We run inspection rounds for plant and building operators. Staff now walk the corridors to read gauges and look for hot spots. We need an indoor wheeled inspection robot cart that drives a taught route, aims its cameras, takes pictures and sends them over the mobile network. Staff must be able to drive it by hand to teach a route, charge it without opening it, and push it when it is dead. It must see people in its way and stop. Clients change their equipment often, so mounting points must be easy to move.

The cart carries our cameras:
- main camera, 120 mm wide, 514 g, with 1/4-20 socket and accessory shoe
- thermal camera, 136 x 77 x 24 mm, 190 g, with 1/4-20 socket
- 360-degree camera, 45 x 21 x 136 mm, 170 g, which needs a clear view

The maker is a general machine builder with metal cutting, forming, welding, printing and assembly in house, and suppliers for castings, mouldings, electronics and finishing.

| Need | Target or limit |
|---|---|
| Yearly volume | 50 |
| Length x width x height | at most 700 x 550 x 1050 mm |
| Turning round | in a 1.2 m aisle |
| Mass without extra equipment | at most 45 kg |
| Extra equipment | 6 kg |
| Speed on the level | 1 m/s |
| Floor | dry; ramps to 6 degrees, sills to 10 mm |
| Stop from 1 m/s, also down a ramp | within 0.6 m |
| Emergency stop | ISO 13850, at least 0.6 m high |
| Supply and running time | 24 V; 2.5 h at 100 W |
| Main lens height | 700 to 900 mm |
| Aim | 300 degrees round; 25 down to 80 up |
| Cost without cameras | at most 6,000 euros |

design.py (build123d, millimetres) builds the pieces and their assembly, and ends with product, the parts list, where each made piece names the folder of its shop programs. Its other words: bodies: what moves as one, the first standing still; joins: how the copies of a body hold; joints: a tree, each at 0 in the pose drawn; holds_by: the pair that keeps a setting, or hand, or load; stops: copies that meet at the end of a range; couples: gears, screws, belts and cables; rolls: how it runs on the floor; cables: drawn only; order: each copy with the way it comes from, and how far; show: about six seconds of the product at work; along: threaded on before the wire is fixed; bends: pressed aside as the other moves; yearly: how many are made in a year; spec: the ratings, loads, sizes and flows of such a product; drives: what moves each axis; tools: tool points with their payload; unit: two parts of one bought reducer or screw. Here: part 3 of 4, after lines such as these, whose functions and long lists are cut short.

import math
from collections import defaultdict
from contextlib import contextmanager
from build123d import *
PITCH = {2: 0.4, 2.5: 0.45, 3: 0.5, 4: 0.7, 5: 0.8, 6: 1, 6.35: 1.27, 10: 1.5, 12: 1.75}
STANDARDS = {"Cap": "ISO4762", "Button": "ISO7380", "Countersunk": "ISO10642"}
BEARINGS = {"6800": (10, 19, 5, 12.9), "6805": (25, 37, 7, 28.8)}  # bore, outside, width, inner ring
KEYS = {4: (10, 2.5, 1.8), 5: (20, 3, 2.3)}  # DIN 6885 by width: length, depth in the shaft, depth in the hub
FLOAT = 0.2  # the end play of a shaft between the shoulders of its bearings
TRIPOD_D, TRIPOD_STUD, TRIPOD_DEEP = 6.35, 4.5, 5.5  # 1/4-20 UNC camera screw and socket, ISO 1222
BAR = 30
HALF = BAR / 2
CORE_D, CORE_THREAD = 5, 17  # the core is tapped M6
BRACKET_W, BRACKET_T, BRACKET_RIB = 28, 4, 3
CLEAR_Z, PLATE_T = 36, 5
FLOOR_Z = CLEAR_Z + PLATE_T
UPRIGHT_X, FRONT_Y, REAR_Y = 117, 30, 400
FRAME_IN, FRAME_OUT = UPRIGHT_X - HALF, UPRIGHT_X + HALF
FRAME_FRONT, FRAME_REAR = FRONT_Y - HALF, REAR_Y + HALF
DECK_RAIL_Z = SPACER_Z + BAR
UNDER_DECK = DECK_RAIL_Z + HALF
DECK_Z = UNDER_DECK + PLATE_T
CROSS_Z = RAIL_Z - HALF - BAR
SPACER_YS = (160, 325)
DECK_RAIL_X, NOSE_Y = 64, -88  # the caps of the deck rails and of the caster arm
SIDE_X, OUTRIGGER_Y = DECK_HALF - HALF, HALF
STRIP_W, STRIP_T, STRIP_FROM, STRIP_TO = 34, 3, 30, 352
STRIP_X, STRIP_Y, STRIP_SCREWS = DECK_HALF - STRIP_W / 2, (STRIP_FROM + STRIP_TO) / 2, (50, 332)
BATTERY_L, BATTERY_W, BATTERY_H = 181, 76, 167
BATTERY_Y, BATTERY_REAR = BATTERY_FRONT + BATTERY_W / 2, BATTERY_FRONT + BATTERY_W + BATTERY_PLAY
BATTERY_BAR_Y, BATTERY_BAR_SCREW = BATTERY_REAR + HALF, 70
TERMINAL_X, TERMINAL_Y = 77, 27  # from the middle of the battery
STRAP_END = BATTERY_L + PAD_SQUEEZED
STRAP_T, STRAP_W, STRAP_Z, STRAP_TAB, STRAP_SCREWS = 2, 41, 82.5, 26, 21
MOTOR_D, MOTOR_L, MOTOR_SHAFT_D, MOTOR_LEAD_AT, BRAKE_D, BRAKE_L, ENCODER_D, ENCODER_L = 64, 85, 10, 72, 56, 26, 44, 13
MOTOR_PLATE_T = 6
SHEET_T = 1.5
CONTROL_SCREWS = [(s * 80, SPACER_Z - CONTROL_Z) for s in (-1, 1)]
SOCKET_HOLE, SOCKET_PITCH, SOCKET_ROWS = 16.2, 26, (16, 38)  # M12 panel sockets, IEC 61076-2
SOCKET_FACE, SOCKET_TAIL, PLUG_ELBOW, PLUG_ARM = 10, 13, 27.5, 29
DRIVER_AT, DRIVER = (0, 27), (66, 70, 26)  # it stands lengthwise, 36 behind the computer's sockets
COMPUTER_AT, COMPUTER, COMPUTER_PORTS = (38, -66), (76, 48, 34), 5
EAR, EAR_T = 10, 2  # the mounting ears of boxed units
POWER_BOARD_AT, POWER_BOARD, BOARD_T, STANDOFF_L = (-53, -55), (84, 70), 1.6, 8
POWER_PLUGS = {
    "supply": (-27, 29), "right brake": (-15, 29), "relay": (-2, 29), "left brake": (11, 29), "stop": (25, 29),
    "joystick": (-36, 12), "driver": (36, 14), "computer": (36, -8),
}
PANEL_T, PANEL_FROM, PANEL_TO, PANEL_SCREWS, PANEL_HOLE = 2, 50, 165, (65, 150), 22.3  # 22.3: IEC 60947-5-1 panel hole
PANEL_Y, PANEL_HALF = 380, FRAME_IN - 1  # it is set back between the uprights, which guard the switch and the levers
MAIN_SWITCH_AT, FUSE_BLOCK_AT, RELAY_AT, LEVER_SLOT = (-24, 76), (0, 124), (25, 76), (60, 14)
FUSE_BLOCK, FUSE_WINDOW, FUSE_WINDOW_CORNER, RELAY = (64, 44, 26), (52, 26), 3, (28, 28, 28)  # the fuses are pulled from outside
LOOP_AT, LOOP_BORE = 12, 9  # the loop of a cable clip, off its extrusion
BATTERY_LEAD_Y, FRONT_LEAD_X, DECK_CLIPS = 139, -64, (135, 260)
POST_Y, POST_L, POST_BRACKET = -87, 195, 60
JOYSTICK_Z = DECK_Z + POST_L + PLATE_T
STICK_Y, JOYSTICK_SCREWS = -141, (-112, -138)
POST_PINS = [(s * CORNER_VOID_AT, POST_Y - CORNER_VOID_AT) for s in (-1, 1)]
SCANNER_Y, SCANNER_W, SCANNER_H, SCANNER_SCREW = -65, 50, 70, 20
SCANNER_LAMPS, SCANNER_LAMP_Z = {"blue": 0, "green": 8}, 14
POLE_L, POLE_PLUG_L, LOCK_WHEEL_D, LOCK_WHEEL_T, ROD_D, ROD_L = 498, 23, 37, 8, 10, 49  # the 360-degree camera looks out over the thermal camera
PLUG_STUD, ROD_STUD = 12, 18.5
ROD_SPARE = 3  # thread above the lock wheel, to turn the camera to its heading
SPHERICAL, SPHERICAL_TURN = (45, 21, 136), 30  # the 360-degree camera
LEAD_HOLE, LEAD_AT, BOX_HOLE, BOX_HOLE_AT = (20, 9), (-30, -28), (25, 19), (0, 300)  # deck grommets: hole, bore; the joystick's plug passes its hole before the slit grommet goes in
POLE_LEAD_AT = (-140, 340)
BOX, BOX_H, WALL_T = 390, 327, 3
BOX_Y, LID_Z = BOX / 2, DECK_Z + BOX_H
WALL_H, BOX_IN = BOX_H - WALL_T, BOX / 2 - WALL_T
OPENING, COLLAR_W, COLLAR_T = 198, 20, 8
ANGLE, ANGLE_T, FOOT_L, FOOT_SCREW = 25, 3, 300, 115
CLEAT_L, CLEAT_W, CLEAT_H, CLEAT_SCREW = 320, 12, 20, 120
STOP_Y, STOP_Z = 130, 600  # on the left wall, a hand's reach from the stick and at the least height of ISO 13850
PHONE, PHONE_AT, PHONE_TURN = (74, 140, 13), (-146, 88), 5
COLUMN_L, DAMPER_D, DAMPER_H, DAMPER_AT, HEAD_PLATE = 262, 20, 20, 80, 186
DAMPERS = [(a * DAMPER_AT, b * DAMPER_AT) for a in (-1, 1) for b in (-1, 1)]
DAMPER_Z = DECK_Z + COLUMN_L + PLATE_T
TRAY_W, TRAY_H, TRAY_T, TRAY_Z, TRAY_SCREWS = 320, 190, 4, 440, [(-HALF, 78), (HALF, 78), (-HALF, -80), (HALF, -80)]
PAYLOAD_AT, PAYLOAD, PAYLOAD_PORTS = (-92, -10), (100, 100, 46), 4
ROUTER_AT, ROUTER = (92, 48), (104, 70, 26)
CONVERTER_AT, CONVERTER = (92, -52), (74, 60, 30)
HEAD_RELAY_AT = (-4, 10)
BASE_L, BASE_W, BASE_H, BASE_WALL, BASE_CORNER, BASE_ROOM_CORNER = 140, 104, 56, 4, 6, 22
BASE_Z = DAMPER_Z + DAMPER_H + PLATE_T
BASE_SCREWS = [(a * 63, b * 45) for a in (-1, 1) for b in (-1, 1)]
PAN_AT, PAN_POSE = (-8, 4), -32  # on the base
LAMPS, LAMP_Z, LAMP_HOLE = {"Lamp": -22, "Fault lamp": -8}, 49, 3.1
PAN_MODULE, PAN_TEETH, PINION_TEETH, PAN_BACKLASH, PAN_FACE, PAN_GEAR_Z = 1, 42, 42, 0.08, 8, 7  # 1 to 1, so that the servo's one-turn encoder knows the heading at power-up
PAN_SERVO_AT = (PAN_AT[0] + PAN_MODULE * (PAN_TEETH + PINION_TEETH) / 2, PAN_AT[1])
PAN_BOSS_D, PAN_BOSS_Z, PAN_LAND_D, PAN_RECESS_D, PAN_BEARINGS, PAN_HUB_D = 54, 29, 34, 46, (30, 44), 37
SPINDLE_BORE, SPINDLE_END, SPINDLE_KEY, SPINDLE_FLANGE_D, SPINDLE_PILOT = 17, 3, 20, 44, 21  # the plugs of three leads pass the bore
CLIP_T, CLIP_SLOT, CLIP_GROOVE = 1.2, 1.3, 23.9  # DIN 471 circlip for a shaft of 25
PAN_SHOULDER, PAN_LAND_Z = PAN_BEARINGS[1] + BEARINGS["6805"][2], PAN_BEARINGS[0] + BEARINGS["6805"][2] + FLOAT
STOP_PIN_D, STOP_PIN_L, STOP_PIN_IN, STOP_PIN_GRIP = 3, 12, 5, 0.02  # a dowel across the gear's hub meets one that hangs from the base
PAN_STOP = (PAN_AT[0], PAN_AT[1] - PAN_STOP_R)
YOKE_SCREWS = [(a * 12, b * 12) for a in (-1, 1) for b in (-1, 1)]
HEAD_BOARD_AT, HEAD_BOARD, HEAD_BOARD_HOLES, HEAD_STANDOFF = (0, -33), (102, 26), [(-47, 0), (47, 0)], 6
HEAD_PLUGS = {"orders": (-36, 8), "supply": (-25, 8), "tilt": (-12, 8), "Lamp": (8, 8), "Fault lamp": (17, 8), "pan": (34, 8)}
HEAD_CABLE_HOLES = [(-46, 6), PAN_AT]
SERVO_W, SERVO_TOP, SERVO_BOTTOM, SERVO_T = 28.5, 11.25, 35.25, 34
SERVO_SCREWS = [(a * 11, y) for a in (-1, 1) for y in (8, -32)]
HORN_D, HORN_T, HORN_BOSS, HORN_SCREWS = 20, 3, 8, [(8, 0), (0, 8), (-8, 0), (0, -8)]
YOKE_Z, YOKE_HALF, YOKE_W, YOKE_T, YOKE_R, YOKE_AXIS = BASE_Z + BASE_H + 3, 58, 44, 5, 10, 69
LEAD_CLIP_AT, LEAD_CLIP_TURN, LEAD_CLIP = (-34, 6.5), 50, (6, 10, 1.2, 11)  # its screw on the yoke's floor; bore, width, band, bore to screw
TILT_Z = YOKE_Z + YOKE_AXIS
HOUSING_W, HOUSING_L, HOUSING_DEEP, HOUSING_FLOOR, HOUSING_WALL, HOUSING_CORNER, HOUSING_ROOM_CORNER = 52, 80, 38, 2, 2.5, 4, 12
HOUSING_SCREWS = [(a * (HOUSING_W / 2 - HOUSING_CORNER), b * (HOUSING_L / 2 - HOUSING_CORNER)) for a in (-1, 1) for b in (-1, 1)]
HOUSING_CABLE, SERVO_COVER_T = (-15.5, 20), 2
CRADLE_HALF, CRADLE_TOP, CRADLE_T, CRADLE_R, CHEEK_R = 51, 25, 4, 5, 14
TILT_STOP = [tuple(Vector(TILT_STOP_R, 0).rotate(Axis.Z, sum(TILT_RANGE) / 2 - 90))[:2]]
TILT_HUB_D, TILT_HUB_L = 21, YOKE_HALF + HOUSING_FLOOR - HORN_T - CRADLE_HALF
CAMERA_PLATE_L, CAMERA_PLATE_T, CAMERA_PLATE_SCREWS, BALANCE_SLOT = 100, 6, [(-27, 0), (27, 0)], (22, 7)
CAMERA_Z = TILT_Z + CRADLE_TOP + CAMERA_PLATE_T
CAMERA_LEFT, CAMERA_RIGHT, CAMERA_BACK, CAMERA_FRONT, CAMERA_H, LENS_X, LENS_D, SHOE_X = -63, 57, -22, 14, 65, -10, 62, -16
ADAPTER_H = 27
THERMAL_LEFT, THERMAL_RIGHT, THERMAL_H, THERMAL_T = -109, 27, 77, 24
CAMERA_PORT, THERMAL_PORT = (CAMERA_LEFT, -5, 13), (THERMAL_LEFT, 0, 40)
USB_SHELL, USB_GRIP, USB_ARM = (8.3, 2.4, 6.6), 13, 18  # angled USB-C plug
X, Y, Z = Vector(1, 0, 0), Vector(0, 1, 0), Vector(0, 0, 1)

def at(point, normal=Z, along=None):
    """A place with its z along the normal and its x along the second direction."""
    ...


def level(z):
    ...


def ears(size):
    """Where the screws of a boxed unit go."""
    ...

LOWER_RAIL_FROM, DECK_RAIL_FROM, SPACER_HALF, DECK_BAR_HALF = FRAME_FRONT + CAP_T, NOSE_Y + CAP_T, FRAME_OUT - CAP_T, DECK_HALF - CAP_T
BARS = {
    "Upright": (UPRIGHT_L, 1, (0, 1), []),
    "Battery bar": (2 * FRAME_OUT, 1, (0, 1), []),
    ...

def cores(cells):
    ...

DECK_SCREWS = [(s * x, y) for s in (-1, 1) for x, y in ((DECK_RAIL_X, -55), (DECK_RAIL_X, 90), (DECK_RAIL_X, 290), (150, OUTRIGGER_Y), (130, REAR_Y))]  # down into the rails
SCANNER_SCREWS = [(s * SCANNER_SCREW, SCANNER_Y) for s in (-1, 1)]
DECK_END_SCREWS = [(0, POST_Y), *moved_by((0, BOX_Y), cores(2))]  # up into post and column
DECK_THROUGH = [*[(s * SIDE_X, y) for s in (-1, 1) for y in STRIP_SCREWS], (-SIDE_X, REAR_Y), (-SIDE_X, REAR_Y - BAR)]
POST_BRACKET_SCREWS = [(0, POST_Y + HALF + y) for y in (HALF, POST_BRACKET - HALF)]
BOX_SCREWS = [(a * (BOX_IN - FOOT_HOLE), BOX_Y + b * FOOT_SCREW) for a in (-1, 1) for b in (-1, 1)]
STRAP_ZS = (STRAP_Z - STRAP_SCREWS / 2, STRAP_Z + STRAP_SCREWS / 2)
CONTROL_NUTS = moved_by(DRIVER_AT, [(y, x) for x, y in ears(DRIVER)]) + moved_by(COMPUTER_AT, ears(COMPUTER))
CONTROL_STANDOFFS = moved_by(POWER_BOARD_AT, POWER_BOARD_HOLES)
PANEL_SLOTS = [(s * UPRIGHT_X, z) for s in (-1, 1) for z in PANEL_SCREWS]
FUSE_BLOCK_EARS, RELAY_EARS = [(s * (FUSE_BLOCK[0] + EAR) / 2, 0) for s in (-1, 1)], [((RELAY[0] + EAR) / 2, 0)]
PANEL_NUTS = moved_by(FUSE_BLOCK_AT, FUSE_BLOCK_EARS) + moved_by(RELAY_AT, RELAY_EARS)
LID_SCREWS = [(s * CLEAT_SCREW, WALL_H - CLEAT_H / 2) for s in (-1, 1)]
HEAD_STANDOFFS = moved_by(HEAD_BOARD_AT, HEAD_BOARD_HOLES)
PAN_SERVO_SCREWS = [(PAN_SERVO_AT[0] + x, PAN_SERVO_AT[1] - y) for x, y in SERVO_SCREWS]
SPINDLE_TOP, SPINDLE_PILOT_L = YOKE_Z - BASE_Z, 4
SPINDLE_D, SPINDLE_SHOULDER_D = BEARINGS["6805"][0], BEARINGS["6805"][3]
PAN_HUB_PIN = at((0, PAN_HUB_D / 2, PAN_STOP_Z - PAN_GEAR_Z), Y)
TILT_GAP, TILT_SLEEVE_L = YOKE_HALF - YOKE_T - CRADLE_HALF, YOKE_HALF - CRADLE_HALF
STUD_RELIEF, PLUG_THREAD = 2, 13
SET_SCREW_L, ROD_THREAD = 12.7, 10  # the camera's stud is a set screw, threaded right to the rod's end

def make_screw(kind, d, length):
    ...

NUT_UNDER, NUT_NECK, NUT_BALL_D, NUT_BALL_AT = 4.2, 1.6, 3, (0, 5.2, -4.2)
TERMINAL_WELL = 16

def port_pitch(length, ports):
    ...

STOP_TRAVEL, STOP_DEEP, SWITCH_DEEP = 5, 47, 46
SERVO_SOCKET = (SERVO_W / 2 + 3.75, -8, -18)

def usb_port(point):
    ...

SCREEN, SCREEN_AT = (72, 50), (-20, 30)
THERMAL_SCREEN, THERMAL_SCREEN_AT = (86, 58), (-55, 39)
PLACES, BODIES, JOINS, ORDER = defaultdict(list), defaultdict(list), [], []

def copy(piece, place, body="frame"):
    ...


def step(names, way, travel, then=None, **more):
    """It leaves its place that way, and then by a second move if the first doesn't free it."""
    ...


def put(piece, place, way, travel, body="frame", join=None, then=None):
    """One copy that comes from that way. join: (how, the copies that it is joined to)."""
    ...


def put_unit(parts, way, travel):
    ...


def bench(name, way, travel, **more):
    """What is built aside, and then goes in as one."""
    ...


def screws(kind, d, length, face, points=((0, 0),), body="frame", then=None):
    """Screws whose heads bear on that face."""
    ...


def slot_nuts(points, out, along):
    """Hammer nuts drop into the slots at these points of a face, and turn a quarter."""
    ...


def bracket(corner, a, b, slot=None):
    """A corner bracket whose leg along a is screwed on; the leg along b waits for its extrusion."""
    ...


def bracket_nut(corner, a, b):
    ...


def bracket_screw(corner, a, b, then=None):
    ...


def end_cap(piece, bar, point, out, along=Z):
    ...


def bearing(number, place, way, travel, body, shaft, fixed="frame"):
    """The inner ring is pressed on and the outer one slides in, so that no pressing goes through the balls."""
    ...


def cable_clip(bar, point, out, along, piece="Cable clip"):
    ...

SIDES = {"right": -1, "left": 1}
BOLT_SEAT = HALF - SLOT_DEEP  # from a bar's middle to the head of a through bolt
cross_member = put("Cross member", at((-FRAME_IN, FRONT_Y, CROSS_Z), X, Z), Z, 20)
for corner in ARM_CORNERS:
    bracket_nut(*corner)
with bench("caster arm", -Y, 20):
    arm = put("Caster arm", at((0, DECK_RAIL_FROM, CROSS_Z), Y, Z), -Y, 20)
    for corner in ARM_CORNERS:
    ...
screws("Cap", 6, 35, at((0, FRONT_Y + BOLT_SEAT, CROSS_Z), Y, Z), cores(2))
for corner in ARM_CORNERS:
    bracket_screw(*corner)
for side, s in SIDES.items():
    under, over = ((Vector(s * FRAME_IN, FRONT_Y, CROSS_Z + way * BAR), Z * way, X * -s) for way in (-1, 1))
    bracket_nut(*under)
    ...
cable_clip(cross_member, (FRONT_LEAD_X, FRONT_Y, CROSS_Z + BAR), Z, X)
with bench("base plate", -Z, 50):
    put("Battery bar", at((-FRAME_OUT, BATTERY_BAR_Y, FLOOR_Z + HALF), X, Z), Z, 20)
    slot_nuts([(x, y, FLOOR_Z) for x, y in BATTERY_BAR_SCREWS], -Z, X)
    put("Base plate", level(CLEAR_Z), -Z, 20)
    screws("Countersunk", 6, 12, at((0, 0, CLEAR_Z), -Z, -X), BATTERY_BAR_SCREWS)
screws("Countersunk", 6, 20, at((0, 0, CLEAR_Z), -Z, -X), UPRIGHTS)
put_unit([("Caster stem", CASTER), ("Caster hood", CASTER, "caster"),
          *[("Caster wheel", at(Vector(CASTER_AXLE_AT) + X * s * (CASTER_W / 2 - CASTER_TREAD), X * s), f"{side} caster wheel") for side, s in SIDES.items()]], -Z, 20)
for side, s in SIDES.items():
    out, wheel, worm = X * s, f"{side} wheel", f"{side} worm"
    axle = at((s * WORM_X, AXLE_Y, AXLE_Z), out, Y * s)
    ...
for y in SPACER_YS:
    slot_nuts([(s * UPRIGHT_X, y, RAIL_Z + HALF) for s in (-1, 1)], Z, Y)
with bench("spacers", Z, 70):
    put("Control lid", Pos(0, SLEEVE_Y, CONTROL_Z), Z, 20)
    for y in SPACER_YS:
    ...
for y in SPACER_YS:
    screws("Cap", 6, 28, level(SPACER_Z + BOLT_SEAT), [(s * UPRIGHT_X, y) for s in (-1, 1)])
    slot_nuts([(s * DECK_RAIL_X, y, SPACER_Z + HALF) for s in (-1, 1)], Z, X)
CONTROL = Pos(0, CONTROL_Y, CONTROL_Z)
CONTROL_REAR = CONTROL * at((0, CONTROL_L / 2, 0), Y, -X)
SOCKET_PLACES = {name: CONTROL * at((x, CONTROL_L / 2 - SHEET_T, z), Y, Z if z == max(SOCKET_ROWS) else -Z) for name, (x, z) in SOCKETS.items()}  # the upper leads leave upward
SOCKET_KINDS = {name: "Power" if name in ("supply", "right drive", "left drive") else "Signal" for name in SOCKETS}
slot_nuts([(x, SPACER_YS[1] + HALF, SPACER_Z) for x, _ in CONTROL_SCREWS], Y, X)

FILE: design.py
with bench("control case", Y, 280):
    case = put("Control case", CONTROL, Z, 20)
    for piece, face, points, way in (("Clinch nut M4", CONTROL * Rot(0, 180, 0), [(-x, y) for x, y in CONTROL_NUTS], -Z), ("Clinch standoff", CONTROL, CONTROL_STANDOFFS, -Z)):
        JOINS.extend([name, case, "press"] for name in step([copy(piece, face * Pos(p)) for p in points], way, 12))
    for name, place in SOCKET_PLACES.items():
        put(f"{SOCKET_KINDS[name]} socket", place, -Y, 14)
        put("Socket nut", place * level(SHEET_T), Y, 14)
    for piece, place, size in (("Motor driver", Pos(DRIVER_AT) * Rot(0, 0, 90), DRIVER), ("Navigation computer", Pos(COMPUTER_AT), COMPUTER)):
        put(piece, CONTROL * place * level(SHEET_T), Z, 80)
        screws("Button", 4, 6, CONTROL * place * level(SHEET_T + EAR_T), ears(size))
    put("Power board", CONTROL * Pos(*POWER_BOARD_AT, STANDOFF_L), Z, 60)
    screws("Button", 3, 6, CONTROL * level(STANDOFF_L + BOARD_T), CONTROL_STANDOFFS)
screws("Button", 6, 10, CONTROL_REAR, CONTROL_SCREWS)
step([copy(f"{SOCKET_KINDS[name]} plug", place) for name, place in SOCKET_PLACES.items()], Y, 15)

PANEL = at((0, PANEL_Y, 0), -Y, X)
MAIN_SWITCH = at((MAIN_SWITCH_AT[0], PANEL_Y, MAIN_SWITCH_AT[1]), Y, X)
slot_nuts([(x, FRAME_REAR, z) for x, z in PANEL_SLOTS], Y, Z)
with bench("rear panel", Y, 100):
    panel = put("Rear panel", PANEL, Y, 20)
    JOINS.extend([name, panel, "press"] for name in step([copy("Clinch nut M4", at((x, PANEL_Y, z), Y)) for x, z in PANEL_NUTS], Y, 10))
    for piece, spot, points in (("Fuse block", FUSE_BLOCK_AT, FUSE_BLOCK_EARS), ("Motor relay", RELAY_AT, RELAY_EARS)):
        put(piece, PANEL * Pos(*spot, PANEL_T), -Y, 20)
        screws("Button", 4, 8, PANEL * Pos(*spot, PANEL_T + EAR_T), points)
    put_unit([("Main switch body", MAIN_SWITCH), ("Main switch spindle", MAIN_SWITCH, "main switch")], -Y, 40)
    put("Panel nut M22", MAIN_SWITCH, Y, 40)
    put("Main switch key", MAIN_SWITCH, Y, 20, "main switch", ("press", "Main switch spindle-1"))
screws("Button", 6, 10, at((0, FRAME_REAR + PANEL_T, 0), Y, -X), PANEL_SLOTS)

# ---- deck frame
for s in SIDES.values():
    rail = put("Deck rail", at((s * DECK_RAIL_X, DECK_RAIL_FROM, DECK_RAIL_Z), Y, Z), Z, 20)
    screws("Cap", 6, 28, level(DECK_RAIL_Z + BOLT_SEAT), [(s * DECK_RAIL_X, y) for y in SPACER_YS])
    end_cap("Grey end cap", rail, (s * DECK_RAIL_X, DECK_RAIL_FROM, DECK_RAIL_Z), -Y)
    for y in DECK_CLIPS:
        cable_clip(rail, (s * (DECK_RAIL_X - HALF), y, DECK_RAIL_Z), X * -s, Y, "Rail clip")
rear_rail = put("Rear rail", at((-DECK_BAR_HALF, REAR_Y, DECK_RAIL_Z), X, Z), Y, 20)
screws("Cap", 6, 35, at((0, REAR_Y + BOLT_SEAT, DECK_RAIL_Z), Y, X), [(s * DECK_RAIL_X, 0) for s in (-1, 1)])
for side, s in SIDES.items():
    end_cap("Grey end cap", rear_rail, (s * DECK_BAR_HALF, REAR_Y, DECK_RAIL_Z), X * s)
    root = Vector(s * (DECK_RAIL_X + HALF), OUTRIGGER_Y + HALF, DECK_RAIL_Z), X * s, Y
    bracket_nut(*root)
    with bench(f"{side} outrigger", Z, 40):
        outrigger = put("Outrigger", at((s * (DECK_RAIL_X + HALF), OUTRIGGER_Y, DECK_RAIL_Z), X * s, Z), Z, 40)
        bracket(*root)
        end_cap("Grey end cap", outrigger, (s * DECK_BAR_HALF, OUTRIGGER_Y, DECK_RAIL_Z), X * s)
    bracket_screw(*root)
    ends = [(Vector(s * (SIDE_X - HALF), y + way * HALF, DECK_RAIL_Z), Y * way, X * -s) for y, way in ((OUTRIGGER_Y, 1), (REAR_Y, -1))]
    for corner in ends:
        bracket_nut(*corner)
    with bench(f"{side} side rail", Z, 40):
        put("Side rail", at((s * SIDE_X, OUTRIGGER_Y + HALF, DECK_RAIL_Z), Y, Z), Z, 40)
        for corner in ends:
            bracket(*corner)
    for corner in ends:
        bracket_screw(*corner, then=Z * 40)
for x, y in DECK_SCREWS + DECK_THROUGH:
    if (x, y) != (-SIDE_X, REAR_Y):  # the pole's bolt passes there
        slot_nuts([(x, y, UNDER_DECK)], Z, X if y in (OUTRIGGER_Y, REAR_Y) else Y)

# ---- deck, with post, stand column and scanner
SCANNER = at((0, SCANNER_Y, UNDER_DECK), -Z, X)
with bench("deck", Z, 90):
    put("Deck", level(UNDER_DECK), Z, 20)
    with bench("post", Z, 20):
        put("Post", Pos(0, POST_Y, DECK_Z), Z, 20)
        slot_nuts([(0, POST_Y + HALF, DECK_Z + z) for z in (HALF, POST_BRACKET - HALF)], Y, Z)
        put("Post bracket", at((0, POST_Y + HALF, DECK_Z), Z, Y), Y, 20)
        screws("Button", 6, 12, at((0, POST_Y + HALF + BRACKET_T, DECK_Z), Y, Z), [(HALF, 0), (POST_BRACKET - HALF, 0)])
    put("Stand column", Pos(0, BOX_Y, DECK_Z), Z, 20)
    screws("Countersunk", 6, 20, at((0, 0, UNDER_DECK), -Z, -X), DECK_END_SCREWS)
    screws("Countersunk", 6, 16, at((0, 0, UNDER_DECK), -Z, -X), POST_BRACKET_SCREWS)
    step([copy("Nut M6", Pos(x, y, DECK_Z + BRACKET_T)) for x, y in POST_BRACKET_SCREWS], Z, 60)
    put_unit([("Scanner body", SCANNER), ("Scanner window", SCANNER),
              *[(f"Scanner {colour} lamp", SCANNER * at((x, SCANNER_W / 2, SCANNER_LAMP_Z), Y)) for colour, x in SCANNER_LAMPS.items()]], -Z, 20)
    screws("Countersunk", 3, 10, level(DECK_Z), SCANNER_SCREWS)
    put("Deck grommet", Pos(*BOX_HOLE_AT, DECK_Z), Z, 12)
screws("Countersunk", 6, 12, level(DECK_Z), DECK_SCREWS)
for s in SIDES.values():
    put("Deck strip", Pos(s * SIDE_X, STRIP_Y, DECK_Z) * Rot(0, 0, 90 - 90 * s), Z, 20)
    screws("Button", 6, 16, level(DECK_Z + STRIP_T), [(s * SIDE_X, y) for y in STRIP_SCREWS])

# ---- joystick
JOYSTICK = Pos(0, STICK_Y, JOYSTICK_Z)
joystick_plate = put("Joystick plate", level(JOYSTICK_Z - PLATE_T), Z, 20)
for x, y in POST_PINS:
    put("Spring pin", Pos(x, y, JOYSTICK_Z), Z, 25, join=("press", joystick_plate))
screws("Countersunk", 6, 20, level(JOYSTICK_Z), [(0, POST_Y)])
put_unit([*[(f"Joystick {part}", JOYSTICK) for part in ("bottom", "top", "keypad", "boot")], ("Joystick lever", JOYSTICK, "stick")], Z, 20)
screws("Button", 5, 12, at((0, 0, JOYSTICK_Z - PLATE_T), -Z, -X), [(0, y) for y in JOYSTICK_SCREWS])

# ---- pole
POLE_TOP = Pos(-SIDE_X, REAR_Y, DECK_Z + POLE_L)
put("Pole", Pos(-SIDE_X, REAR_Y, DECK_Z), Z, 20)
screws("Cap", 6, 40, at((-SIDE_X, REAR_Y, DECK_RAIL_Z - BOLT_SEAT), -Z))
slot_nuts([(-SIDE_X, REAR_Y - HALF, DECK_Z + HALF)], -Y, Z)
put("Corner bracket", at((-SIDE_X, REAR_Y - HALF, DECK_Z), Z, -Y), Z, 40)
screws("Button", 6, 16, level(DECK_Z + BRACKET_T), [(-SIDE_X, REAR_Y - BAR)])
screws("Button", 6, 12, at((-SIDE_X, REAR_Y - HALF - BRACKET_T, DECK_Z + HALF), -Y))
put("Pole plug", POLE_TOP, Z, 20)
with bench("camera rod", Z, 20):
    put("Camera rod", POLE_TOP * level(POLE_PLUG_L + LOCK_WHEEL_T), Z, 20)
    put("Camera stud", POLE_TOP * level(POLE_PLUG_L + LOCK_WHEEL_T + ROD_L + TRIPOD_STUD), Z, 15)
    put("Lock wheel", POLE_TOP * level(POLE_PLUG_L), -Z, 25)
put("Spherical camera", POLE_TOP * level(POLE_PLUG_L + LOCK_WHEEL_T + ROD_L) * Rot(0, 0, SPHERICAL_TURN), Z, 20)
step([copy("Lead grommet", Pos(*spot, DECK_Z)) for spot in (LEAD_AT, POLE_LEAD_AT)], Z, 12)  # round the leads of joystick and pole, once they are threaded

# ---- payload tray and stand
TRAY = at((0, BOX_Y + HALF, TRAY_Z), Y, -X)
slot_nuts([(x, BOX_Y + HALF, TRAY_Z + z) for x, z in TRAY_SCREWS], Y, Z)
put("Payload tray", TRAY, Y, 20)
screws("Button", 6, 12, TRAY * level(TRAY_T), TRAY_SCREWS)
for piece, spot, points in (("Payload computer", PAYLOAD_AT, ears(PAYLOAD)), ("Router", ROUTER_AT, ears(ROUTER)), ("Converter", CONVERTER_AT, ears(CONVERTER)), ("Head relay", HEAD_RELAY_AT, RELAY_EARS)):
    put(piece, TRAY * Pos(*spot, TRAY_T), Y, 20)
    screws("Button", 4, 6, TRAY * Pos(*spot, TRAY_T + EAR_T), points)
STAND = Pos(0, BOX_Y, DAMPER_Z)
with bench("stand plate", Z, 20):
    put("Stand plate", STAND * level(-PLATE_T), Z, 20)
    for spot in DAMPERS:
        place = STAND * Pos(spot)
        put_unit([("Damper plate", place), ("Damper rubber", place), ("Damper plate", place * at((0, 0, DAMPER_H), -Z))], Z, 20)
    screws("Button", 6, 10, STAND * at((0, 0, -PLATE_T), -Z, X), DAMPERS)
screws("Countersunk", 6, 20, STAND, cores(2))

# ---- pan-tilt head: its leads are threaded on the bench, and plugged in on the open tray
BASE = Pos(0, BOX_Y, BASE_Z)
PAN = Pos(PAN_AT[0], BOX_Y + PAN_AT[1], 0) * Rot(0, 0, PAN_POSE)
SPINDLE, TILT, CAMERA = PAN * level(BASE_Z), PAN * level(TILT_Z), PAN * level(CAMERA_Z)
ACROSS, AHEAD = Plane(PAN).x_dir, Plane(PAN).y_dir
PAN_SERVO = BASE * Pos(*PAN_SERVO_AT, BASE_H - BASE_WALL - SERVO_T) * Rot(180, 0, 0)
HOUSING = TILT * at((YOKE_HALF, 0, 0), X, Y)
TILT_SERVO = HOUSING * level(HOUSING_FLOOR) * Rot(0, 180, 0)
PINION_POSE = 180 / PINION_TEETH + PAN_POSE * -PAN_TEETH / PINION_TEETH

with bench("head", Z, 60):
    base = put("Pan base", BASE, Z, 20)
    for lamp, x in LAMPS.items():
        put(lamp, BASE * at((x, BASE_WALL + 1 - BASE_W / 2, LAMP_Z), -Y, X), Y, 8, join=("glue", base))
    put("Stop pin", BASE * Pos(*PAN_STOP, PAN_BOSS_Z + STOP_PIN_IN - STOP_PIN_L), -Z, 35, join=("press", base))
    with bench("spindle", Z, 60):
        spindle = put("Pan spindle", SPINDLE, Z, 20, "yoke")
        bearing("6805", SPINDLE * level(PAN_BEARINGS[1]), -Z, 55, "yoke", spindle)
    bearing("6805", SPINDLE * level(PAN_BEARINGS[0]), -Z, 45, "yoke", spindle)
    put("Key 4x4x10", SPINDLE * at((SPINDLE_D / 2 - KEYS[4][1], 0, SPINDLE_KEY), X, Z), ACROSS, 4, "yoke", then=Z * -35)
    with bench("pan gear", -Z, 35):
        gear = put("Pan gear", SPINDLE * level(PAN_GEAR_Z), Z, 20, "yoke")
        put("Stop pin", SPINDLE * level(PAN_GEAR_Z) * PAN_HUB_PIN * level(-STOP_PIN_IN), AHEAD, 10, "yoke", ("press", gear))
    put("Circlip", SPINDLE * level(PAN_GEAR_Z - CLIP_T), -Z, 15, "yoke")
    horn = PAN_SERVO * Rot(0, 0, -PINION_POSE)
    put_unit([("Servo case", PAN_SERVO), ("Servo horn", horn, "pinion")], -Z, 60)
    screws("Countersunk", 2.5, 8, BASE * level(BASE_H), PAN_SERVO_SCREWS)
    put("Pan pinion", horn * level(HORN_T), -Z, 25, "pinion")
    screws("Cap", 2, 10, horn * level(HORN_T + PAN_FACE), HORN_SCREWS, "pinion")
    with bench("head plate", -Z, 30):
        put("Head plate", BASE * level(-PLATE_T), Z, 20)
        step([copy("Deck grommet", BASE * Pos(p)) for p in HEAD_CABLE_HOLES], Z, 12)
        step([copy("Male standoff", BASE * Pos(p)) for p in HEAD_STANDOFFS], Z, 15)
        put("Head board", BASE * Pos(*HEAD_BOARD_AT, HEAD_STANDOFF), Z, 15)
        screws("Button", 3, 6, BASE * level(HEAD_STANDOFF + BOARD_T), HEAD_STANDOFFS)
    screws("Cap", 4, 12, BASE * at((0, 0, -PLATE_T), -Z, X), BASE_SCREWS)
    with bench("yoke", Z, 20):
        yoke = put("Yoke", PAN * level(YOKE_Z), Z, 20, "yoke")
        screws("Cap", 4, 6, HOUSING * Pos(*TILT_STOP[0], -YOKE_T) * Rot(180, 0, 0), body="yoke")
        housing = put("Servo housing", HOUSING, ACROSS, 20, "yoke")
        put("Lead bush", HOUSING * at((HOUSING_CABLE[0], -HOUSING_L / 2, HOUSING_CABLE[1]), -Y), -Z, 12, "yoke", ("press", housing))
        put_unit([("Servo case", TILT_SERVO, "yoke"), ("Servo horn", TILT_SERVO, "cradle")], ACROSS, 50)
        screws("Button", 2.5, 10, HOUSING * at((0, 0, -YOKE_T), -Z, -X), SERVO_SCREWS, "yoke")
        put("Servo cover", HOUSING * level(HOUSING_DEEP), ACROSS, 15, "yoke")
        screws("Button", 2.5, 6, HOUSING * level(HOUSING_DEEP + SERVO_COVER_T), HOUSING_SCREWS, "yoke")
    screws("Countersunk", 4, 10, PAN * level(YOKE_Z + YOKE_T), YOKE_SCREWS, "yoke")
    put("Spindle bush", PAN * level(YOKE_Z + YOKE_T), Z, 15, "yoke", ("press", spindle))
    clip = PAN * Pos(*LEAD_CLIP_AT, YOKE_Z + YOKE_T) * Rot(0, 0, LEAD_CLIP_TURN)
    put("Lead clip", clip, Z, 15, "yoke")
    screws("Button", 4, 8, clip * level(2 * LEAD_CLIP[2]), body="yoke")
    put("Tilt hub", TILT_SERVO * level(HORN_T), -ACROSS, 15, "cradle")
    with bench("cradle", -ACROSS, TILT_GAP - FLOAT, then=Z * 50):
        put("Cradle", TILT, Z, 20, "cradle")
        put("Camera plate", TILT * level(CRADLE_TOP), Z, 15, "cradle")
        screws("Button", 4, 8, TILT * at((0, 0, CRADLE_TOP - CRADLE_T), -Z, X), CAMERA_PLATE_SCREWS, "cradle")
    screws("Cap", 2, 12, TILT_SERVO * level(HORN_T + TILT_HUB_L + CRADLE_T), HORN_SCREWS, "cradle")
    journal = TILT * at((-CRADLE_HALF, 0, 0), -X)
    with bench("tilt sleeve", -ACROSS, 15):
        sleeve = put("Tilt sleeve", journal, Z, 20, "cradle")
        JOINS.append([bearing("6800", journal * level(TILT_GAP), -ACROSS, 10, "cradle", sleeve, "yoke"), yoke, "glue"])
    screws("Button", 4, 16, journal * level(TILT_SLEEVE_L), body="cradle")
    put("Flange nut M4", TILT * at((CRADLE_T - CRADLE_HALF, 0, 0), X), ACROSS, 12, "cradle")
screws("Button", 6, 10, BASE, DAMPERS)

# ---- box and lid, over the wired head
MIDDLE = Pos(0, BOX_Y, DECK_Z)
STOP = at((BOX / 2, STOP_Y, STOP_Z), X, Z)
with bench("box", Z, 500):
    walls = {(0, -1): put("Front wall", MIDDLE * at((0, -BOX_IN, 0), -Y, X), -Y, 20)}
    for s in (-1, 1):
        walls[s, 0] = put("Left wall" if s > 0 else "Side wall", MIDDLE * at((s * BOX_IN, 0, 0), X * s, Y * s), X * s, 20, join=("glue", walls[0, -1]))
    walls[0, 1] = put("Rear wall", MIDDLE * at((0, BOX_IN, 0), Y, -X), Y, 20, join=("glue", walls[-1, 0], walls[1, 0]))
    for turn, (a, b) in enumerate([(-1, -1), (1, -1), (1, 1), (-1, 1)]):
        put("Corner angle", MIDDLE * Pos(a * BOX_IN, b * BOX_IN, WALL_H / 2) * Rot(0, 0, 90 * turn), Vector(-a, -b).normalized(), 20, join=("glue", walls[a, 0], walls[0, b]))
    for s in (-1, 1):
        put("Foot angle", MIDDLE * at((s * BOX_IN, 0, 0), Y * s, X * -s), X * -s, 20, join=("glue", walls[s, 0]))
    put_unit([("Stop button body", STOP), ("Stop button head", STOP, "stop button")], X, 20)
    put("Panel nut M22", STOP * level(-WALL_T - 3), -X, 20)
screws("Button", 5, 8, level(DECK_Z + ANGLE_T), BOX_SCREWS)
put("Stop button contacts", STOP, -X, 20)
UNDER_LID = MIDDLE * level(WALL_H)
with bench("lid", Z, 180):
    lid = put("Lid", UNDER_LID, Z, 20)
    put("Lid collar", UNDER_LID * level(-COLLAR_T), -Z, 20, join=("glue", lid))
    put("Front cleat", UNDER_LID * at((0, 0.3 - BOX_IN, -CLEAT_H / 2), -Y, X), -Z, 20, join=("glue", lid))
    put("Side cleat", UNDER_LID * at((BOX_IN - 0.3 - CLEAT_H / 2, 0, 0), Z, Y), -Z, 20, join=("glue", lid))  # it backs the wall when the stop button is struck
    REAR_CLEAT = UNDER_LID * at((0, BOX_IN, -CLEAT_H / 2), Y, X)
    cleat = put("Rear cleat", REAR_CLEAT, -Z, 20, join=("glue", lid))
    for s in (-1, 1):
        put("Insert M4", REAR_CLEAT * Pos(s * CLEAT_SCREW, 0), Y, 12, join=("press", cleat))  # knurled, and melted in with an iron
screws("Button", 4, 8, MIDDLE * at((0, BOX / 2, 0), Y, -X), LID_SCREWS)

# ---- cameras and phone
CAMERA_SCREEN = CAMERA * at((SCREEN_AT[0], CAMERA_BACK - 3, SCREEN_AT[1]), -Y, X)
camera, *_ = put_unit([("Camera body", CAMERA, "cradle"), ("Camera lens", CAMERA * at((LENS_X, CAMERA_FRONT, LENS_D / 2 + 1), Y), "cradle"), ("Camera screen", CAMERA_SCREEN, "cradle")], Z, 20)
put("Camera screw", TILT * at((0, 0, CRADLE_TOP - CRADLE_T), -Z), -Z, 20, "cradle")
put("Shoe adapter", CAMERA * Pos(SHOE_X, -8, CAMERA_H), -AHEAD, 35, "cradle", ("clamp", camera))
THERMAL = CAMERA * Pos(SHOE_X, -8, CAMERA_H + ADAPTER_H)
thermal, _ = put_unit([("Thermal camera", THERMAL, "cradle"), ("Thermal screen", THERMAL * at((THERMAL_SCREEN_AT[0], 1.5 - THERMAL_T / 2, THERMAL_SCREEN_AT[1]), -Y, X), "cradle")], Z, 15)
for device, place in ((camera, CAMERA * usb_port(CAMERA_PORT)), (thermal, THERMAL * usb_port(THERMAL_PORT))):
    put("USB plug", place, -ACROSS, 12, "cradle", ("press", device))
ON_LID = Pos(*PHONE_AT, LID_Z) * Rot(0, 0, PHONE_TURN)
phone, glass = put_unit([("Phone", ON_LID), ("Phone screen", ON_LID * level(PHONE[2] - 1))], Z, 20)
JOINS.extend([[phone, lid, "rests"], [glass, phone, "glue"]])

# ---- batteries, last
TERMINAL_TOP = FLOOR_Z + BATTERY_H - TERMINAL_WELL + 4
for side, s in SIDES.items():
    battery = Pos(s * BATTERY_L / 2, BATTERY_Y, FLOOR_Z)
    with bench(f"{side} battery", X * s, 150):
        put("Battery", battery, Z, 20)
        for end in (-1, 1):
            terminal = battery * Pos(end * TERMINAL_X, TERMINAL_Y, TERMINAL_TOP - FLOOR_Z)
            put("Plus terminal" if end < 0 else "Minus terminal", terminal, Z, 20)
            screws("Button", 5, 10, terminal * level(3))
    slot_nuts([(s * FRAME_OUT, FRONT_Y, z) for z in STRAP_ZS], X * s, Z)
    with bench(f"{side} battery strap", X * s, 70):
        strap = put("Battery strap", at((0, 0, STRAP_Z), Z * s, X * s), X * s, 20)
        put("Battery pad", at((s * STRAP_END, BATTERY_Y, STRAP_Z), X * -s, Z), X * -s, 20, join=("glue", strap))
    screws("Button", 6, 10, at((s * (FRAME_OUT + STRAP_T), FRONT_Y, 0), X * s, Z), [(z, 0) for z in STRAP_ZS])
    screws("Button", 6, 8, at((s * (FRAME_OUT + MOTOR_PLATE_T + STRAP_T), BATTERY_BAR_Y, 0), X * s, Z), [(z, 0) for z in STRAP_ZS])


def copies(piece, shape):
    return [place * shape for place in PLACES[piece]]


def screw_copies(kind, d, length):
    return copies(f"{kind} screw M{d}x{length}", make_screw(kind, d, length))


# ================================================================ cables
UNITS = {  # size, sockets on each long side
    "Motor driver": (DRIVER, 3), "Navigation computer": (COMPUTER, COMPUTER_PORTS), "Fuse block": (FUSE_BLOCK, 3), "Motor relay": (RELAY, 3),
    "Payload computer": (PAYLOAD, PAYLOAD_PORTS), "Router": (ROUTER, 3), "Converter": (CONVERTER, 3), "Head relay": (RELAY, 3),
}


def lead(d, colour, *corners, bend=3.3):
    """A lead along corners, each rounded to so many diameters. A corner on a moving body is (body, point)."""
    bodies, points = zip(*[(c[0], Vector(c[1])) if isinstance(c, tuple) and len(c) == 2 else ("frame", Vector(c)) for c in corners])
    ways = [(b - a).normalized() for a, b in zip(points, points[1:])]
    through = [(bodies[0], points[0], ways[0])]
    for body, point, a, b in zip(bodies[1:], points[1:], ways, ways[1:]):
        half, r = math.radians(a.get_angle(b)) / 2, bend * d
        through += [(body, point - a * r * math.tan(half), a), (body, point + (b - a).normalized() * r * (1 / math.cos(half) - 1), (a + b).normalized()), (body, point + b * r * math.tan(half), b)]
    through.append((bodies[-1], points[-1], ways[-1]))
    return {"d": d, "finish": f"{colour} rubber", "through": [[body, [round(v, 2) for v in point], [round(v, 4) for v in way]] for body, point, way in through]}


def on(piece, *points, copy=1):
    """Points of a piece, where it stands in the product."""
    return [(PLACES[piece][copy - 1] * Pos(p)).position for p in points]


def out_of(unit, side, k, free=16):
    """A socket on one side of a boxed unit, k places from its middle, and the corner in front of it."""
    (length, width, height), ports = UNITS[unit]
    return on(unit, *[(k * port_pitch(length, ports), side * (width / 2 + out), height / 2) for out in (0, free)])


def into(*socket):
    return out_of(*socket)[::-1]


def on_top(unit, x, y, free):
    """A terminal on the top of a boxed unit, and the corner over it."""
    return on(unit, *[(x, y, UNITS[unit][0][2] + out) for out in (0, free)])


def down_to(board, plug, high):
    x, y = (POWER_PLUGS if board == "Power board" else HEAD_PLUGS)[plug]
    return on(board, (x, y, BOARD_T + high), (x, y, BOARD_T))


def plugged(name, free, aside=0):
    """Into a plug behind the control case."""
    return [(SOCKET_PLACES[name] * Pos(PLUG_ARM + out, aside, PLUG_ELBOW)).position for out in (free, 0)]


def from_socket(name, free, x=0, z=0):
    """From the back of a socket, inside the control case."""
    return [SOCKET_PLACES[name].position + (x, -SOCKET_TAIL - out, z) for out in (0, free)]


def in_case(*points):
    return on("Control case", *points)


def lug(side, end, free):
    return on("Battery", *[(end * TERMINAL_X, TERMINAL_Y + 14 + out, TERMINAL_TOP - FLOOR_Z + 5) for out in (0, free)], copy=1 if side < 0 else 2)


def switch_stud(side, free, y=0):
    return on("Main switch body", *[(side * 11, y, -SWITCH_DEEP - out) for out in (0, free)])


def drive_lead(piece, k, r, z, free):
    return on(piece, (0, -r, z), (0, -r - free, z), copy=k)


def riding(body, place, *points):
    return [(body, (place * Pos(p)).position) for p in points]


def deck_lead(side, z):
    """Down through the deck's front grommet, beside the other lead."""
    return [(LEAD_AT[0] + side * 2.15, LEAD_AT[1], height) for height in (340, z)]


def through_front_clip(side, start):
    """Over the cross member, beside the other lead."""
    return [(FRONT_LEAD_X - side * 1.5, y, CROSS_Z + BAR + LOOP_AT + side * 1.5) for y in (start, 60)]


def riser(x, y, z):
    """Up through the deck into the box, so far off the middle of its hole."""
    return [(BOX_HOLE_AT[0] + x, BOX_HOLE_AT[1] + y, height) for height in (DECK_RAIL_Z, z)]


def camera_lead(place, port, side, *loop):
    """From its plug in a slack loop round the back of the yoke's left arm, through the clip and down the spindle."""
    bore, _, band, reach = LEAD_CLIP
    hole = Vector(-2.5 + side, side * 1.6)
    return [
        *riding("cradle", place * usb_port(port), *[(USB_ARM + out, 0, USB_GRIP - 4.5) for out in (0, 12)]), *riding("yoke", PAN * level(YOKE_Z), *loop),
        *riding("yoke", PLACES["Lead clip"][0], *[(reach + side * bore / 4, y, bore / 2 + band) for y in (33 + 2 * side, -8)]),
        *riding("yoke", PAN * level(YOKE_Z), hole + Z * 21), (SPINDLE * Pos(hole)).position - Z * (16.5 - 2.5 * side),
    ]


DECK_LEAD_X = DECK_RAIL_X - HALF - LOOP_AT
COIL_X, COIL_Z, COIL_R = LEAD_AT[0] - 18, 195, 18  # the joystick's spare lead hangs in front of the cross member
COIL = [(COIL_X + a * COIL_R, LEAD_AT[1] - 4 + 1.6 * k, COIL_Z + b * COIL_R) for k, (a, b) in enumerate([(1, -1), (-1, -1), (-1, 1), (1, 1), (1, -1), (-1, -1)])]
HEAD_HOLE = Vector(HEAD_CABLE_HOLES[0]) + Y * BOX_Y

# Rails
#   24 V, 30 A    the two batteries in series, through the fuse link in the red terminal and the main switch, to the fuse block and its minus bus; 4 mm2
#   24 V, 25 A    fuse 1, through the motor relay, to the motor driver; two plug pins a pole. Each motor takes 5.5 A at its rating and 12 A at its peak
#   24 V, 3 A     fuse 2 to the power board, two plug pins a pole: 0.25 A for each brake, 0.1 A for each relay's coil, 0.1 A for the joystick, 0.8 A for its converters
#   12 V, 1.5 A   the power board to the navigation computer, which feeds the scanner; 5 V for the board's own watchdog
#   24 V, 5 A     fuse 3 to the converter in the box
#   12 V, 8 A     the converter to the payload computer and the router, and through the head relay to the head board (2.3 A for a stalled servo); the cameras take 5 V from USB
#   29 V, 4 A     the charger, from the socket on the joystick through fuse 4 to the battery's side of the main switch, which stays off; the socket's third pin bars driving
# Who drives what
#   wheel motors          the driver's two channels, 20 A each, by 1.5 mm2; their encoders go to its two inputs, and it has its orders over CAN
#   brakes, relay coils   four switches on the power board, opened by the watchdog 0.1 s after the last order; Zener clamps let the coils drop at once
#   stop button           one contact feeds the motor relay and the brakes, the other the driver's enable input and the head relay: either stops the wheels, the head is dead, the computers stay on
#                         The board reads both, and the motor relay's mirror contact; it starts again only on a new order, and not if they disagree
#   head relay            common to the head's plus, make contact to 12 V, break contact to minus: without power the servos' own motors brake, and the cameras sink slowly onto the tilt stop
#   flat battery          the board reads it and shuts the computers down at 22 V; the converter cuts off at 21 V
#   joystick, scanner     the navigation computer's serial and network ports; the joystick has its 24 V from the power board
#   pan and tilt servos   each has its driver and encoder inside, and takes 12 V and RS-485 from the head board, which has its orders by USB and lights the lamps
#   cameras               the payload computer, by USB; it reaches the base and the cloud through the router
CABLES = [
    # batteries, main switch, fuse block, relay
    lead(4, "red", *lug(-1, -1, 15), (-30, BATTERY_LEAD_Y, 201), (-30, BATTERY_LEAD_Y, 80), *switch_stud(-1, 40, 2)[::-1]),
    lead(4, "black", *lug(-1, 1, 15), *[(s * (BATTERY_L / 2 - TERMINAL_X), BATTERY_LEAD_Y, 90) for s in (-1, 1)], *lug(1, -1, 15)[::-1]),  # long enough to be screwed on with one battery drawn out
    lead(4, "black", *lug(1, 1, 15), (30, BATTERY_LEAD_Y, 201), (30, BATTERY_LEAD_Y, 122), *on_top("Fuse block", -4, -2, 50)[::-1]),
    lead(4, "red", *switch_stud(1, 16), *on_top("Fuse block", -14, -14, 34)[::-1]),
    lead(3, "red", *switch_stud(-1, 12, -2), *on_top("Fuse block", -26, -14, 30)[::-1]),
    lead(6, "black", *on_top("Fuse block", 18, -10, 24), *on_top("Motor relay", -3, -8, 22)[::-1]),
    # to the plugs of the control case
    lead(6, "black", *on_top("Motor relay", 8, 7, 38), (26, 312, 154), *plugged("supply", 21)),
    lead(3, "black", *out_of("Fuse block", 1, -1, 6), *plugged("panel", 6, 1.6)),
    lead(3, "black", *on_top("Motor relay", -11, 9, 16), (4, 334, 110), (4, 334, 162), *plugged("panel", 13, -1.6)),
    *[lead(6, "black", *drive_lead("Motor stator", k, MOTOR_D / 2 + 4, MOTOR_LEAD_AT, 20), (s * 39, 290, 152), (s * 52, 335, 153), *plugged(f"{side} drive", 22)) for k, (side, s) in enumerate(SIDES.items(), 1)],
    *[lead(4, "grey", *drive_lead("Encoder housing", k, ENCODER_D / 2 + 3, ENCODER_L / 2, 16), (s * 54, 168, 164), (s * 56, 335, 161), *plugged(f"{side} encoder", 14)) for k, (side, s) in enumerate(SIDES.items(), 1)],
    lead(4, "black", *on("Scanner body", (0, -SCANNER_W / 2, 15), (0, -65, 15)), (DECK_LEAD_X, 70, DECK_RAIL_Z), (DECK_LEAD_X, 300, DECK_RAIL_Z), *plugged("scanner", 33)),
    lead(4, "black", (-17, -152, 511), (-27, -135, 504), (-27, -90, 497), (-24, -78, 465), (-24, -72, 400), *deck_lead(1, 260), *COIL, *through_front_clip(1, -22),
         (-DECK_LEAD_X, 80, 250), (-DECK_LEAD_X, 110, DECK_RAIL_Z), (-DECK_LEAD_X, 300, DECK_RAIL_Z), *plugged("joystick", 33), bend=4),
    # inside the control case: driver
    lead(6, "black", from_socket("supply", 0)[0], *in_case((SOCKET_PITCH, DRIVER_AT[1] + DRIVER[0] / 2, SOCKET_ROWS[0]))),
    *[lead(4, "black", *from_socket(f"{side} drive", 34, z=-1), out_of("Motor driver", -s, 1)[0]) for side, s in SIDES.items()],
    *[lead(3, "grey", *from_socket(f"{side} encoder", 53.5), out_of("Motor driver", -s, 0)[0]) for side, s in SIDES.items()],
    lead(3, "yellow", *out_of("Motor driver", 1, -1, 11), *in_case((-46, -10, 28), (-14, -14, 28)), *down_to("Power board", "driver", 19)),
    lead(3, "grey", *out_of("Navigation computer", 1, -1, 20), *in_case((24.4, DRIVER_AT[1] - DRIVER[0] / 2, 16))),
    # inside the control case: power board
    lead(3, "black", *from_socket("panel", 8, -1.6), *in_case((-46, 65, 24)), *down_to("Power board", "supply", 22)),
    lead(3, "black", *from_socket("panel", 9, 1.6, 1), *in_case((-32, 61, 33)), *down_to("Power board", "relay", 26)),
    lead(3, "black", *from_socket("right drive", 6, -1, 2.6), *in_case((-68, 55, 36)), *down_to("Power board", "right brake", 28)),
    lead(3, "black", *from_socket("left drive", 6, 0, 2.6), *in_case((52, 58, 31), (20, 20, 32)), *down_to("Power board", "left brake", 24)),
    lead(4, "yellow", *from_socket("stop", 15), *down_to("Power board", "stop", 29)),
    lead(3, "black", *from_socket("joystick", 10, -1.6), *in_case((-80, 20, 43)), *down_to("Power board", "joystick", 33)),
    lead(3, "black", *out_of("Navigation computer", 1, -2, 22), *in_case((-6, -20, 36)), *down_to("Power board", "computer", 28)),
    # inside the control case: joystick, router and scanner to the computer
    lead(3, "grey", *from_socket("joystick", 8, 1.6), *in_case((-28, 55, 44), (38, 5, 44), (38, -22, 19)), out_of("Navigation computer", 1, 0)[0]),
    lead(4, "blue", *from_socket("router", 14), *in_case((51, 30, 38)), *into("Navigation computer", 1, 1, 44)),
    lead(4, "black", *from_socket("scanner", 12), *in_case((65, 35, 38)), *into("Navigation computer", 1, 2, 44)),
    # the charging socket on the joystick to the fuse block
    lead(4, "black", (-17, -160, 511), (-31.3, -137, 504), (-31.3, -90, 497), (-28.3, -78, 465), (-28.3, -72, 400), *deck_lead(-1, 250), *through_front_clip(-1, 0),
         (-46, 129, 222), (-46, 129, 124), *on_top("Fuse block", -26, 0, 60)[::-1]),
    # up into the box
    lead(5, "black", *on_top("Fuse block", -8, 12, 60), (0, 170, 136), (0, 133, 136), (0, 133, DECK_RAIL_Z), *riser(0, -4, 328), *into("Converter", -1, 0, 30)),
    lead(4, "blue", *plugged("router", 33)[::-1], *riser(3.5, 3, 434), *into("Router", -1, -1, 19)),
    lead(5, "yellow", *plugged("stop", 33)[::-1], *riser(-3.5, 3, 500), (118, 303, STOP_Z), *on("Stop button contacts", (0, -12, -STOP_DEEP - 30), (0, -12, -STOP_DEEP))),
    lead(3, "yellow", *on("Stop button contacts", (0, 12, -STOP_DEEP), (0, 12, -STOP_DEEP - 40)), (108, 200, 548), (10, 222, 548), *into("Head relay", 1, -1, 60)),
    lead(4, "black", *out_of("Converter", -1, -1), *into("Payload computer", -1, 1.5, 38)),
    lead(3, "black", out_of("Converter", 1, 0)[0], *into("Router", -1, 0, 12)),
    lead(3, "black", *out_of("Converter", 1, -1, 11), *into("Head relay", -1, 0, 11)),
    lead(4, "blue", *out_of("Router", 1, -1), *into("Payload computer", 1, 1.5, 59)),
    # head board: supply, orders, lamps, servos
    lead(3, "black", *out_of("Head relay", 1, 1, 64), (-30, 222, 555), HEAD_HOLE + (-2, 3, 555), HEAD_HOLE + (-2, 3, 640), *down_to("Head board", "supply", 32)),
    lead(3, "grey", *out_of("Payload computer", 1, 0.5, 80), (-40, 232, 562), (-66, 215, 562), HEAD_HOLE + (-4, -2, 562), HEAD_HOLE + (-4, -2, 629), *down_to("Head board", "orders", 21)),
    *[lead(1.2, colour, *on(lamp, (s * 1.25, 0, -4), (s * 1.25, 0, -out + s)), *[p - X * s * 1.25 for p in down_to("Head board", lamp, high - s)])
      for lamp, out, high in (("Lamp", 15, 30), ("Fault lamp", 9, 37)) for colour, s in (("red", 1), ("black", -1))],
    lead(3, "black", *on("Servo case", (SERVO_SOCKET[0], SERVO_SOCKET[1] + 9, SERVO_SOCKET[2]), (SERVO_SOCKET[0], 21, SERVO_SOCKET[2])), *down_to("Head board", "pan", 28)),
    lead(3, "black", *down_to("Head board", "tilt", 16)[::-1], (-36, BOX_Y - 19, 623), HEAD_HOLE + (3, 0, 623), HEAD_HOLE + (3, 0, 578), (SPINDLE * Pos(3.5, 0, -22)).position,
         *riding("yoke", PAN * level(YOKE_Z), (3.5, 0, 19), (44, 29, 12), (YOKE_HALF + HOUSING_CABLE[1], 29, 12), (YOKE_HALF + HOUSING_CABLE[1], HOUSING_CABLE[0] - 1, 12)),
         *riding("yoke", TILT_SERVO, (SERVO_SOCKET[0] - 1.5, *SERVO_SOCKET[1:]))),
    # The 360-degree camera's lead lies in the pole's rear slot
    lead(3, "black", *on("Spherical camera", (15, 3, 0), (15, 3, -25)), *on("Pole", (4, 27, POLE_L + 25), (0, 24, POLE_L - 5), (0, 11, POLE_L - 35), (0, 11, 45), (0, 19, 15), (0, 19, -50)),
         (*POLE_LEAD_AT, 258), (*POLE_LEAD_AT, 326), (60, 330, 326), *into("Payload computer", -1, 0.5, 50)),
    # The camera leads go from the foot of the yoke through the spindle, where they twist with the pan, and not down beside the base
    lead(3, "black", *camera_lead(CAMERA, CAMERA_PORT, -1, (-76, 10, 10)), (55, 215, 580), (70, 232, 560), *into("Payload computer", 1, -0.5, 50)),
    lead(3, "black", *camera_lead(THERMAL, THERMAL_PORT, 1, (-82, 4, 62), (-80, 14, 10)), (60, 228, 585), (100, 245, 580), *into("Payload computer", 1, -1.5, 60)),
]


# ================================================================ product
def made(name, material, finish, **more):
    return {name: {"folder": name.lower().replace(" ", "_").replace("-", "_"), "material": material, "finish": finish, **more}}


def bought(name, sold_as, material, finish, grams, *threads, **more):
    return {name: {"bought": sold_as, "material": material, "finish": finish, "grams": grams, **({"threads": [t for group in threads for t in group]} if threads else {}), **more}}


def thread(d, z0, z1, points=((0, 0),), male=False, pitch=None):
    return [{"male": male, "d": d, "pitch": pitch or PITCH[d], "from": [x, y, z0], "to": [x, y, z1]} for x, y in points]


PROFILE, SHEET, BLOCK = "aluminium 6063-T6", "aluminium 5052-H32", "aluminium 6061-T6"
BRIGHT, BLACK, WHITE = "aluminium", "#1e1f21 paint", "#f4f4f2 plastic"
DARK, RUBBER, GLASS = "#26282a plastic", "black rubber", "#1b1a33 plastic"
SOCKET = thread(TRIPOD_D, 0, TRIPOD_DEEP)
GEARMOTOR = "wheelchair geared motor 24 V 100 W, sealed worm gearbox 26 to 1, 115 rpm, 5.5 N m rated, with 0.25 N m spring brake, freewheel lever and 500-line encoder"
WHEEL = "wheelchair drive wheel 220 x 56, foamed polyurethane tyre on a cast rim with two flanges, bore 17 with keyway, 75 kg"
CODINGS = {"Power": "L, 4 pins, 63 V, 16 A", "Signal": "A, 8 pins, 30 V, 2 A"}
TWIN_CASTER = "twin-wheel castor 100, M10 stem, ball bearings, 80 kg"
POD = "wheelchair joystick module 24 V with keypad and charging socket"
SERVO = "smart servo actuator 12 V, 353 to 1, 0.8 N m rated, 4.1 N m stall, magnetic encoder, RS-485"
STOP_BUTTON = "emergency stop button 22 mm, 40 mm head, twist release, 2 NC"
ISOLATOR = "battery main switch 24 V 100 A, 22 mm hole"
LASER = "laser scanner 12 V 3.6 W, 270 degrees, 10 m, 40 Hz"
MOUNT = "rubber buffer mount 20 x 20 M6, two tapped holes"
MIRRORLESS = "mirrorless APS-C camera with 16-50 power zoom, USB 5 V"
POCKET = "pocket thermal camera 160 x 120, USB 5 V"

PIECES = [
    *[made(name, PROFILE, BRIGHT) for name in BARS if name != "Pole"],
    *[made(name, SHEET, BRIGHT) for name in ("Base plate", "Deck", "Deck strip", "Battery strap", "Joystick plate", "Motor plate", "Control case", "Control lid", "Rear panel", "Payload tray", "Stand plate")],
    *[made(name, SHEET, BLACK) for name in ("Head plate", "Yoke", "Cradle", "Camera plate", "Servo cover")],
    *[made(name, BLOCK, BRIGHT) for name in ("Caster plate", "Pan gear")],
    *[made(name, BLOCK, BLACK) for name in ("Pan base", "Servo housing", "Tilt hub")],
    *[made(name, "ABS", WHITE) for name in ("Front wall", "Rear wall", "Side wall", "Left wall", "Lid", "Lid collar", "Corner angle", "Foot angle", "Front cleat", "Rear cleat")],
    made("Side cleat", "ABS", WHITE, folder="front_cleat"),
    *[made(name, "foam", "black foam") for name in ("Battery pad", "Hold-down pad")],
    made("Pan spindle", "stainless steel 303", "stainless steel", threads=thread(4, SPINDLE_TOP, PAN_SHOULDER + 1, YOKE_SCREWS)),
    made("Tilt sleeve", "stainless steel 303", "stainless steel"),
    made("Pan pinion", "acetal (POM)", "white plastic"),

    made("Pole plug", BLOCK, BRIGHT, threads=thread(6, -STUD_RELIEF, -PLUG_STUD, male=True) + thread(ROD_D, POLE_PLUG_L, POLE_PLUG_L - PLUG_THREAD)),
    made("Lock wheel", BLOCK, BLACK, threads=thread(ROD_D, 0, LOCK_WHEEL_T)),
    made("Camera rod", "stainless steel 303", "stainless steel", threads=thread(ROD_D, ROD_SPARE, -ROD_STUD, male=True) + thread(TRIPOD_D, ROD_L, ROD_L - ROD_THREAD)),
    made("Pole", PROFILE, BRIGHT, threads=thread(6, 0, CORE_THREAD) + thread(6, POLE_L, POLE_L - CORE_THREAD)),
    made("Power board", "FR4", "green plastic"),
    made("Head board", "FR4", "green plastic"),
    *[{name: {"bought": f"{STANDARDS[name.split()[0]]} {name.split()[-1]}", "finish": "stainless steel" if name.split()[-1][1] in "56" else "blackened steel"}} for name in PLACES if name.split()[0] in STANDARDS],
    *[{f"Bearing {number} {ring} ring": {"bought": f"BEARING {number}"}} for number in BEARINGS for ring in ("inner", "outer")],
    *[{name: {"bought": sold_as}} for name, sold_as in (("Nut M6", "ISO4032 M6"), ("Washer M12", "ISO7089 M12"), ("Lock nut M12", "ISO7040 M12"), ("Stop pin", "ISO2338 3x12"), ("Clinch nut M4", "CLINCH M4"), ("Clinch standoff", "STANDOFF M3x8"), ("Insert M4", "INSERT M4x6"))],
    {"Lamp": {"bought": "LED 3", "finish": "#9fe01e plastic"}},
    {"Fault lamp": {"bought": "LED 3", "finish": "#7a7c78 plastic"}},
    bought("Slot nut", "hammer nut with sprung ball, for profile 30, slot 8, M6, steel", "mild steel", "zinc steel", 3.2, thread(6, NUT_NECK, -NUT_UNDER)),
    bought("Corner bracket", "die-cast corner bracket 30 x 30 for profile 30", "aluminium", BRIGHT, 21),
    bought("Post bracket", "die-cast corner bracket 60 x 60 for profile 30", "aluminium", BRIGHT, 58),
    bought("Black end cap", "end cap for profile 30 x 30, black", "pa6", "#3a3d48 plastic", 3),
    bought("Grey end cap", "end cap for profile 30 x 30, grey", "pa6", "#c9cbc8 plastic", 3),
    bought("Arm cap", "end cap for profile 30 x 60, grey", "pa6", "#c9cbc8 plastic", 6),
    *[bought(f"Key {w}x{w}x{length}", f"parallel key DIN6885 A {w} x {w} x {length}, steel C45", "steel C45", "bright steel", round(w * w * length * 0.0074, 1)) for w, (length, _, _) in KEYS.items()],
    bought("Circlip", "shaft circlip DIN 471 25 x 1.2, groove 23.9 x 1.3", "spring steel", "blackened spring steel", 1.8, flexible=True),
    bought("Flange nut M4", "serrated flange nut M4, class 8, zinc plated", "steel, class 8", "zinc steel", 1.5, thread(4, 0, 4.6)),
    bought("Panel nut M22", "hex lock nut M22x1.5, 26 across flats, 3 high", "brass", "nickel", 5, thread(22, 0, 3, pitch=1.5)),
    bought("Male standoff", "hexagon standoff M3 x 6, male-female, brass", "brass", "brass", 1.3, thread(3, 0, -PLATE_T, male=True), thread(3, HEAD_STANDOFF, 1)),
    bought("Spring pin", "slotted spring pin ISO 8752 4 x 16, heavy duty", "spring steel", "oiled spring steel", 0.9),
    *[bought(name, f"quarter-turn cable clip with tie, leads {way} the slot, for profile 30, slot 8", "pa6", "black plastic", 2) for name, way in (("Cable clip", "across"), ("Rail clip", "along"))],
    bought("Lead clip", "nylon P-clip 6 mm, 10 wide, M4, black", "pa6", "black plastic", 0.65, flexible=True),
    *[bought(f"{kind} socket", f"circular connector M12 {rating}, panel, rear mount", "brass", "nickel", 20, thread(16, 0, SOCKET_FACE, male=True, pitch=1.5), thread(12, 1, SOCKET_FACE, pitch=1)) for kind, rating in CODINGS.items()],
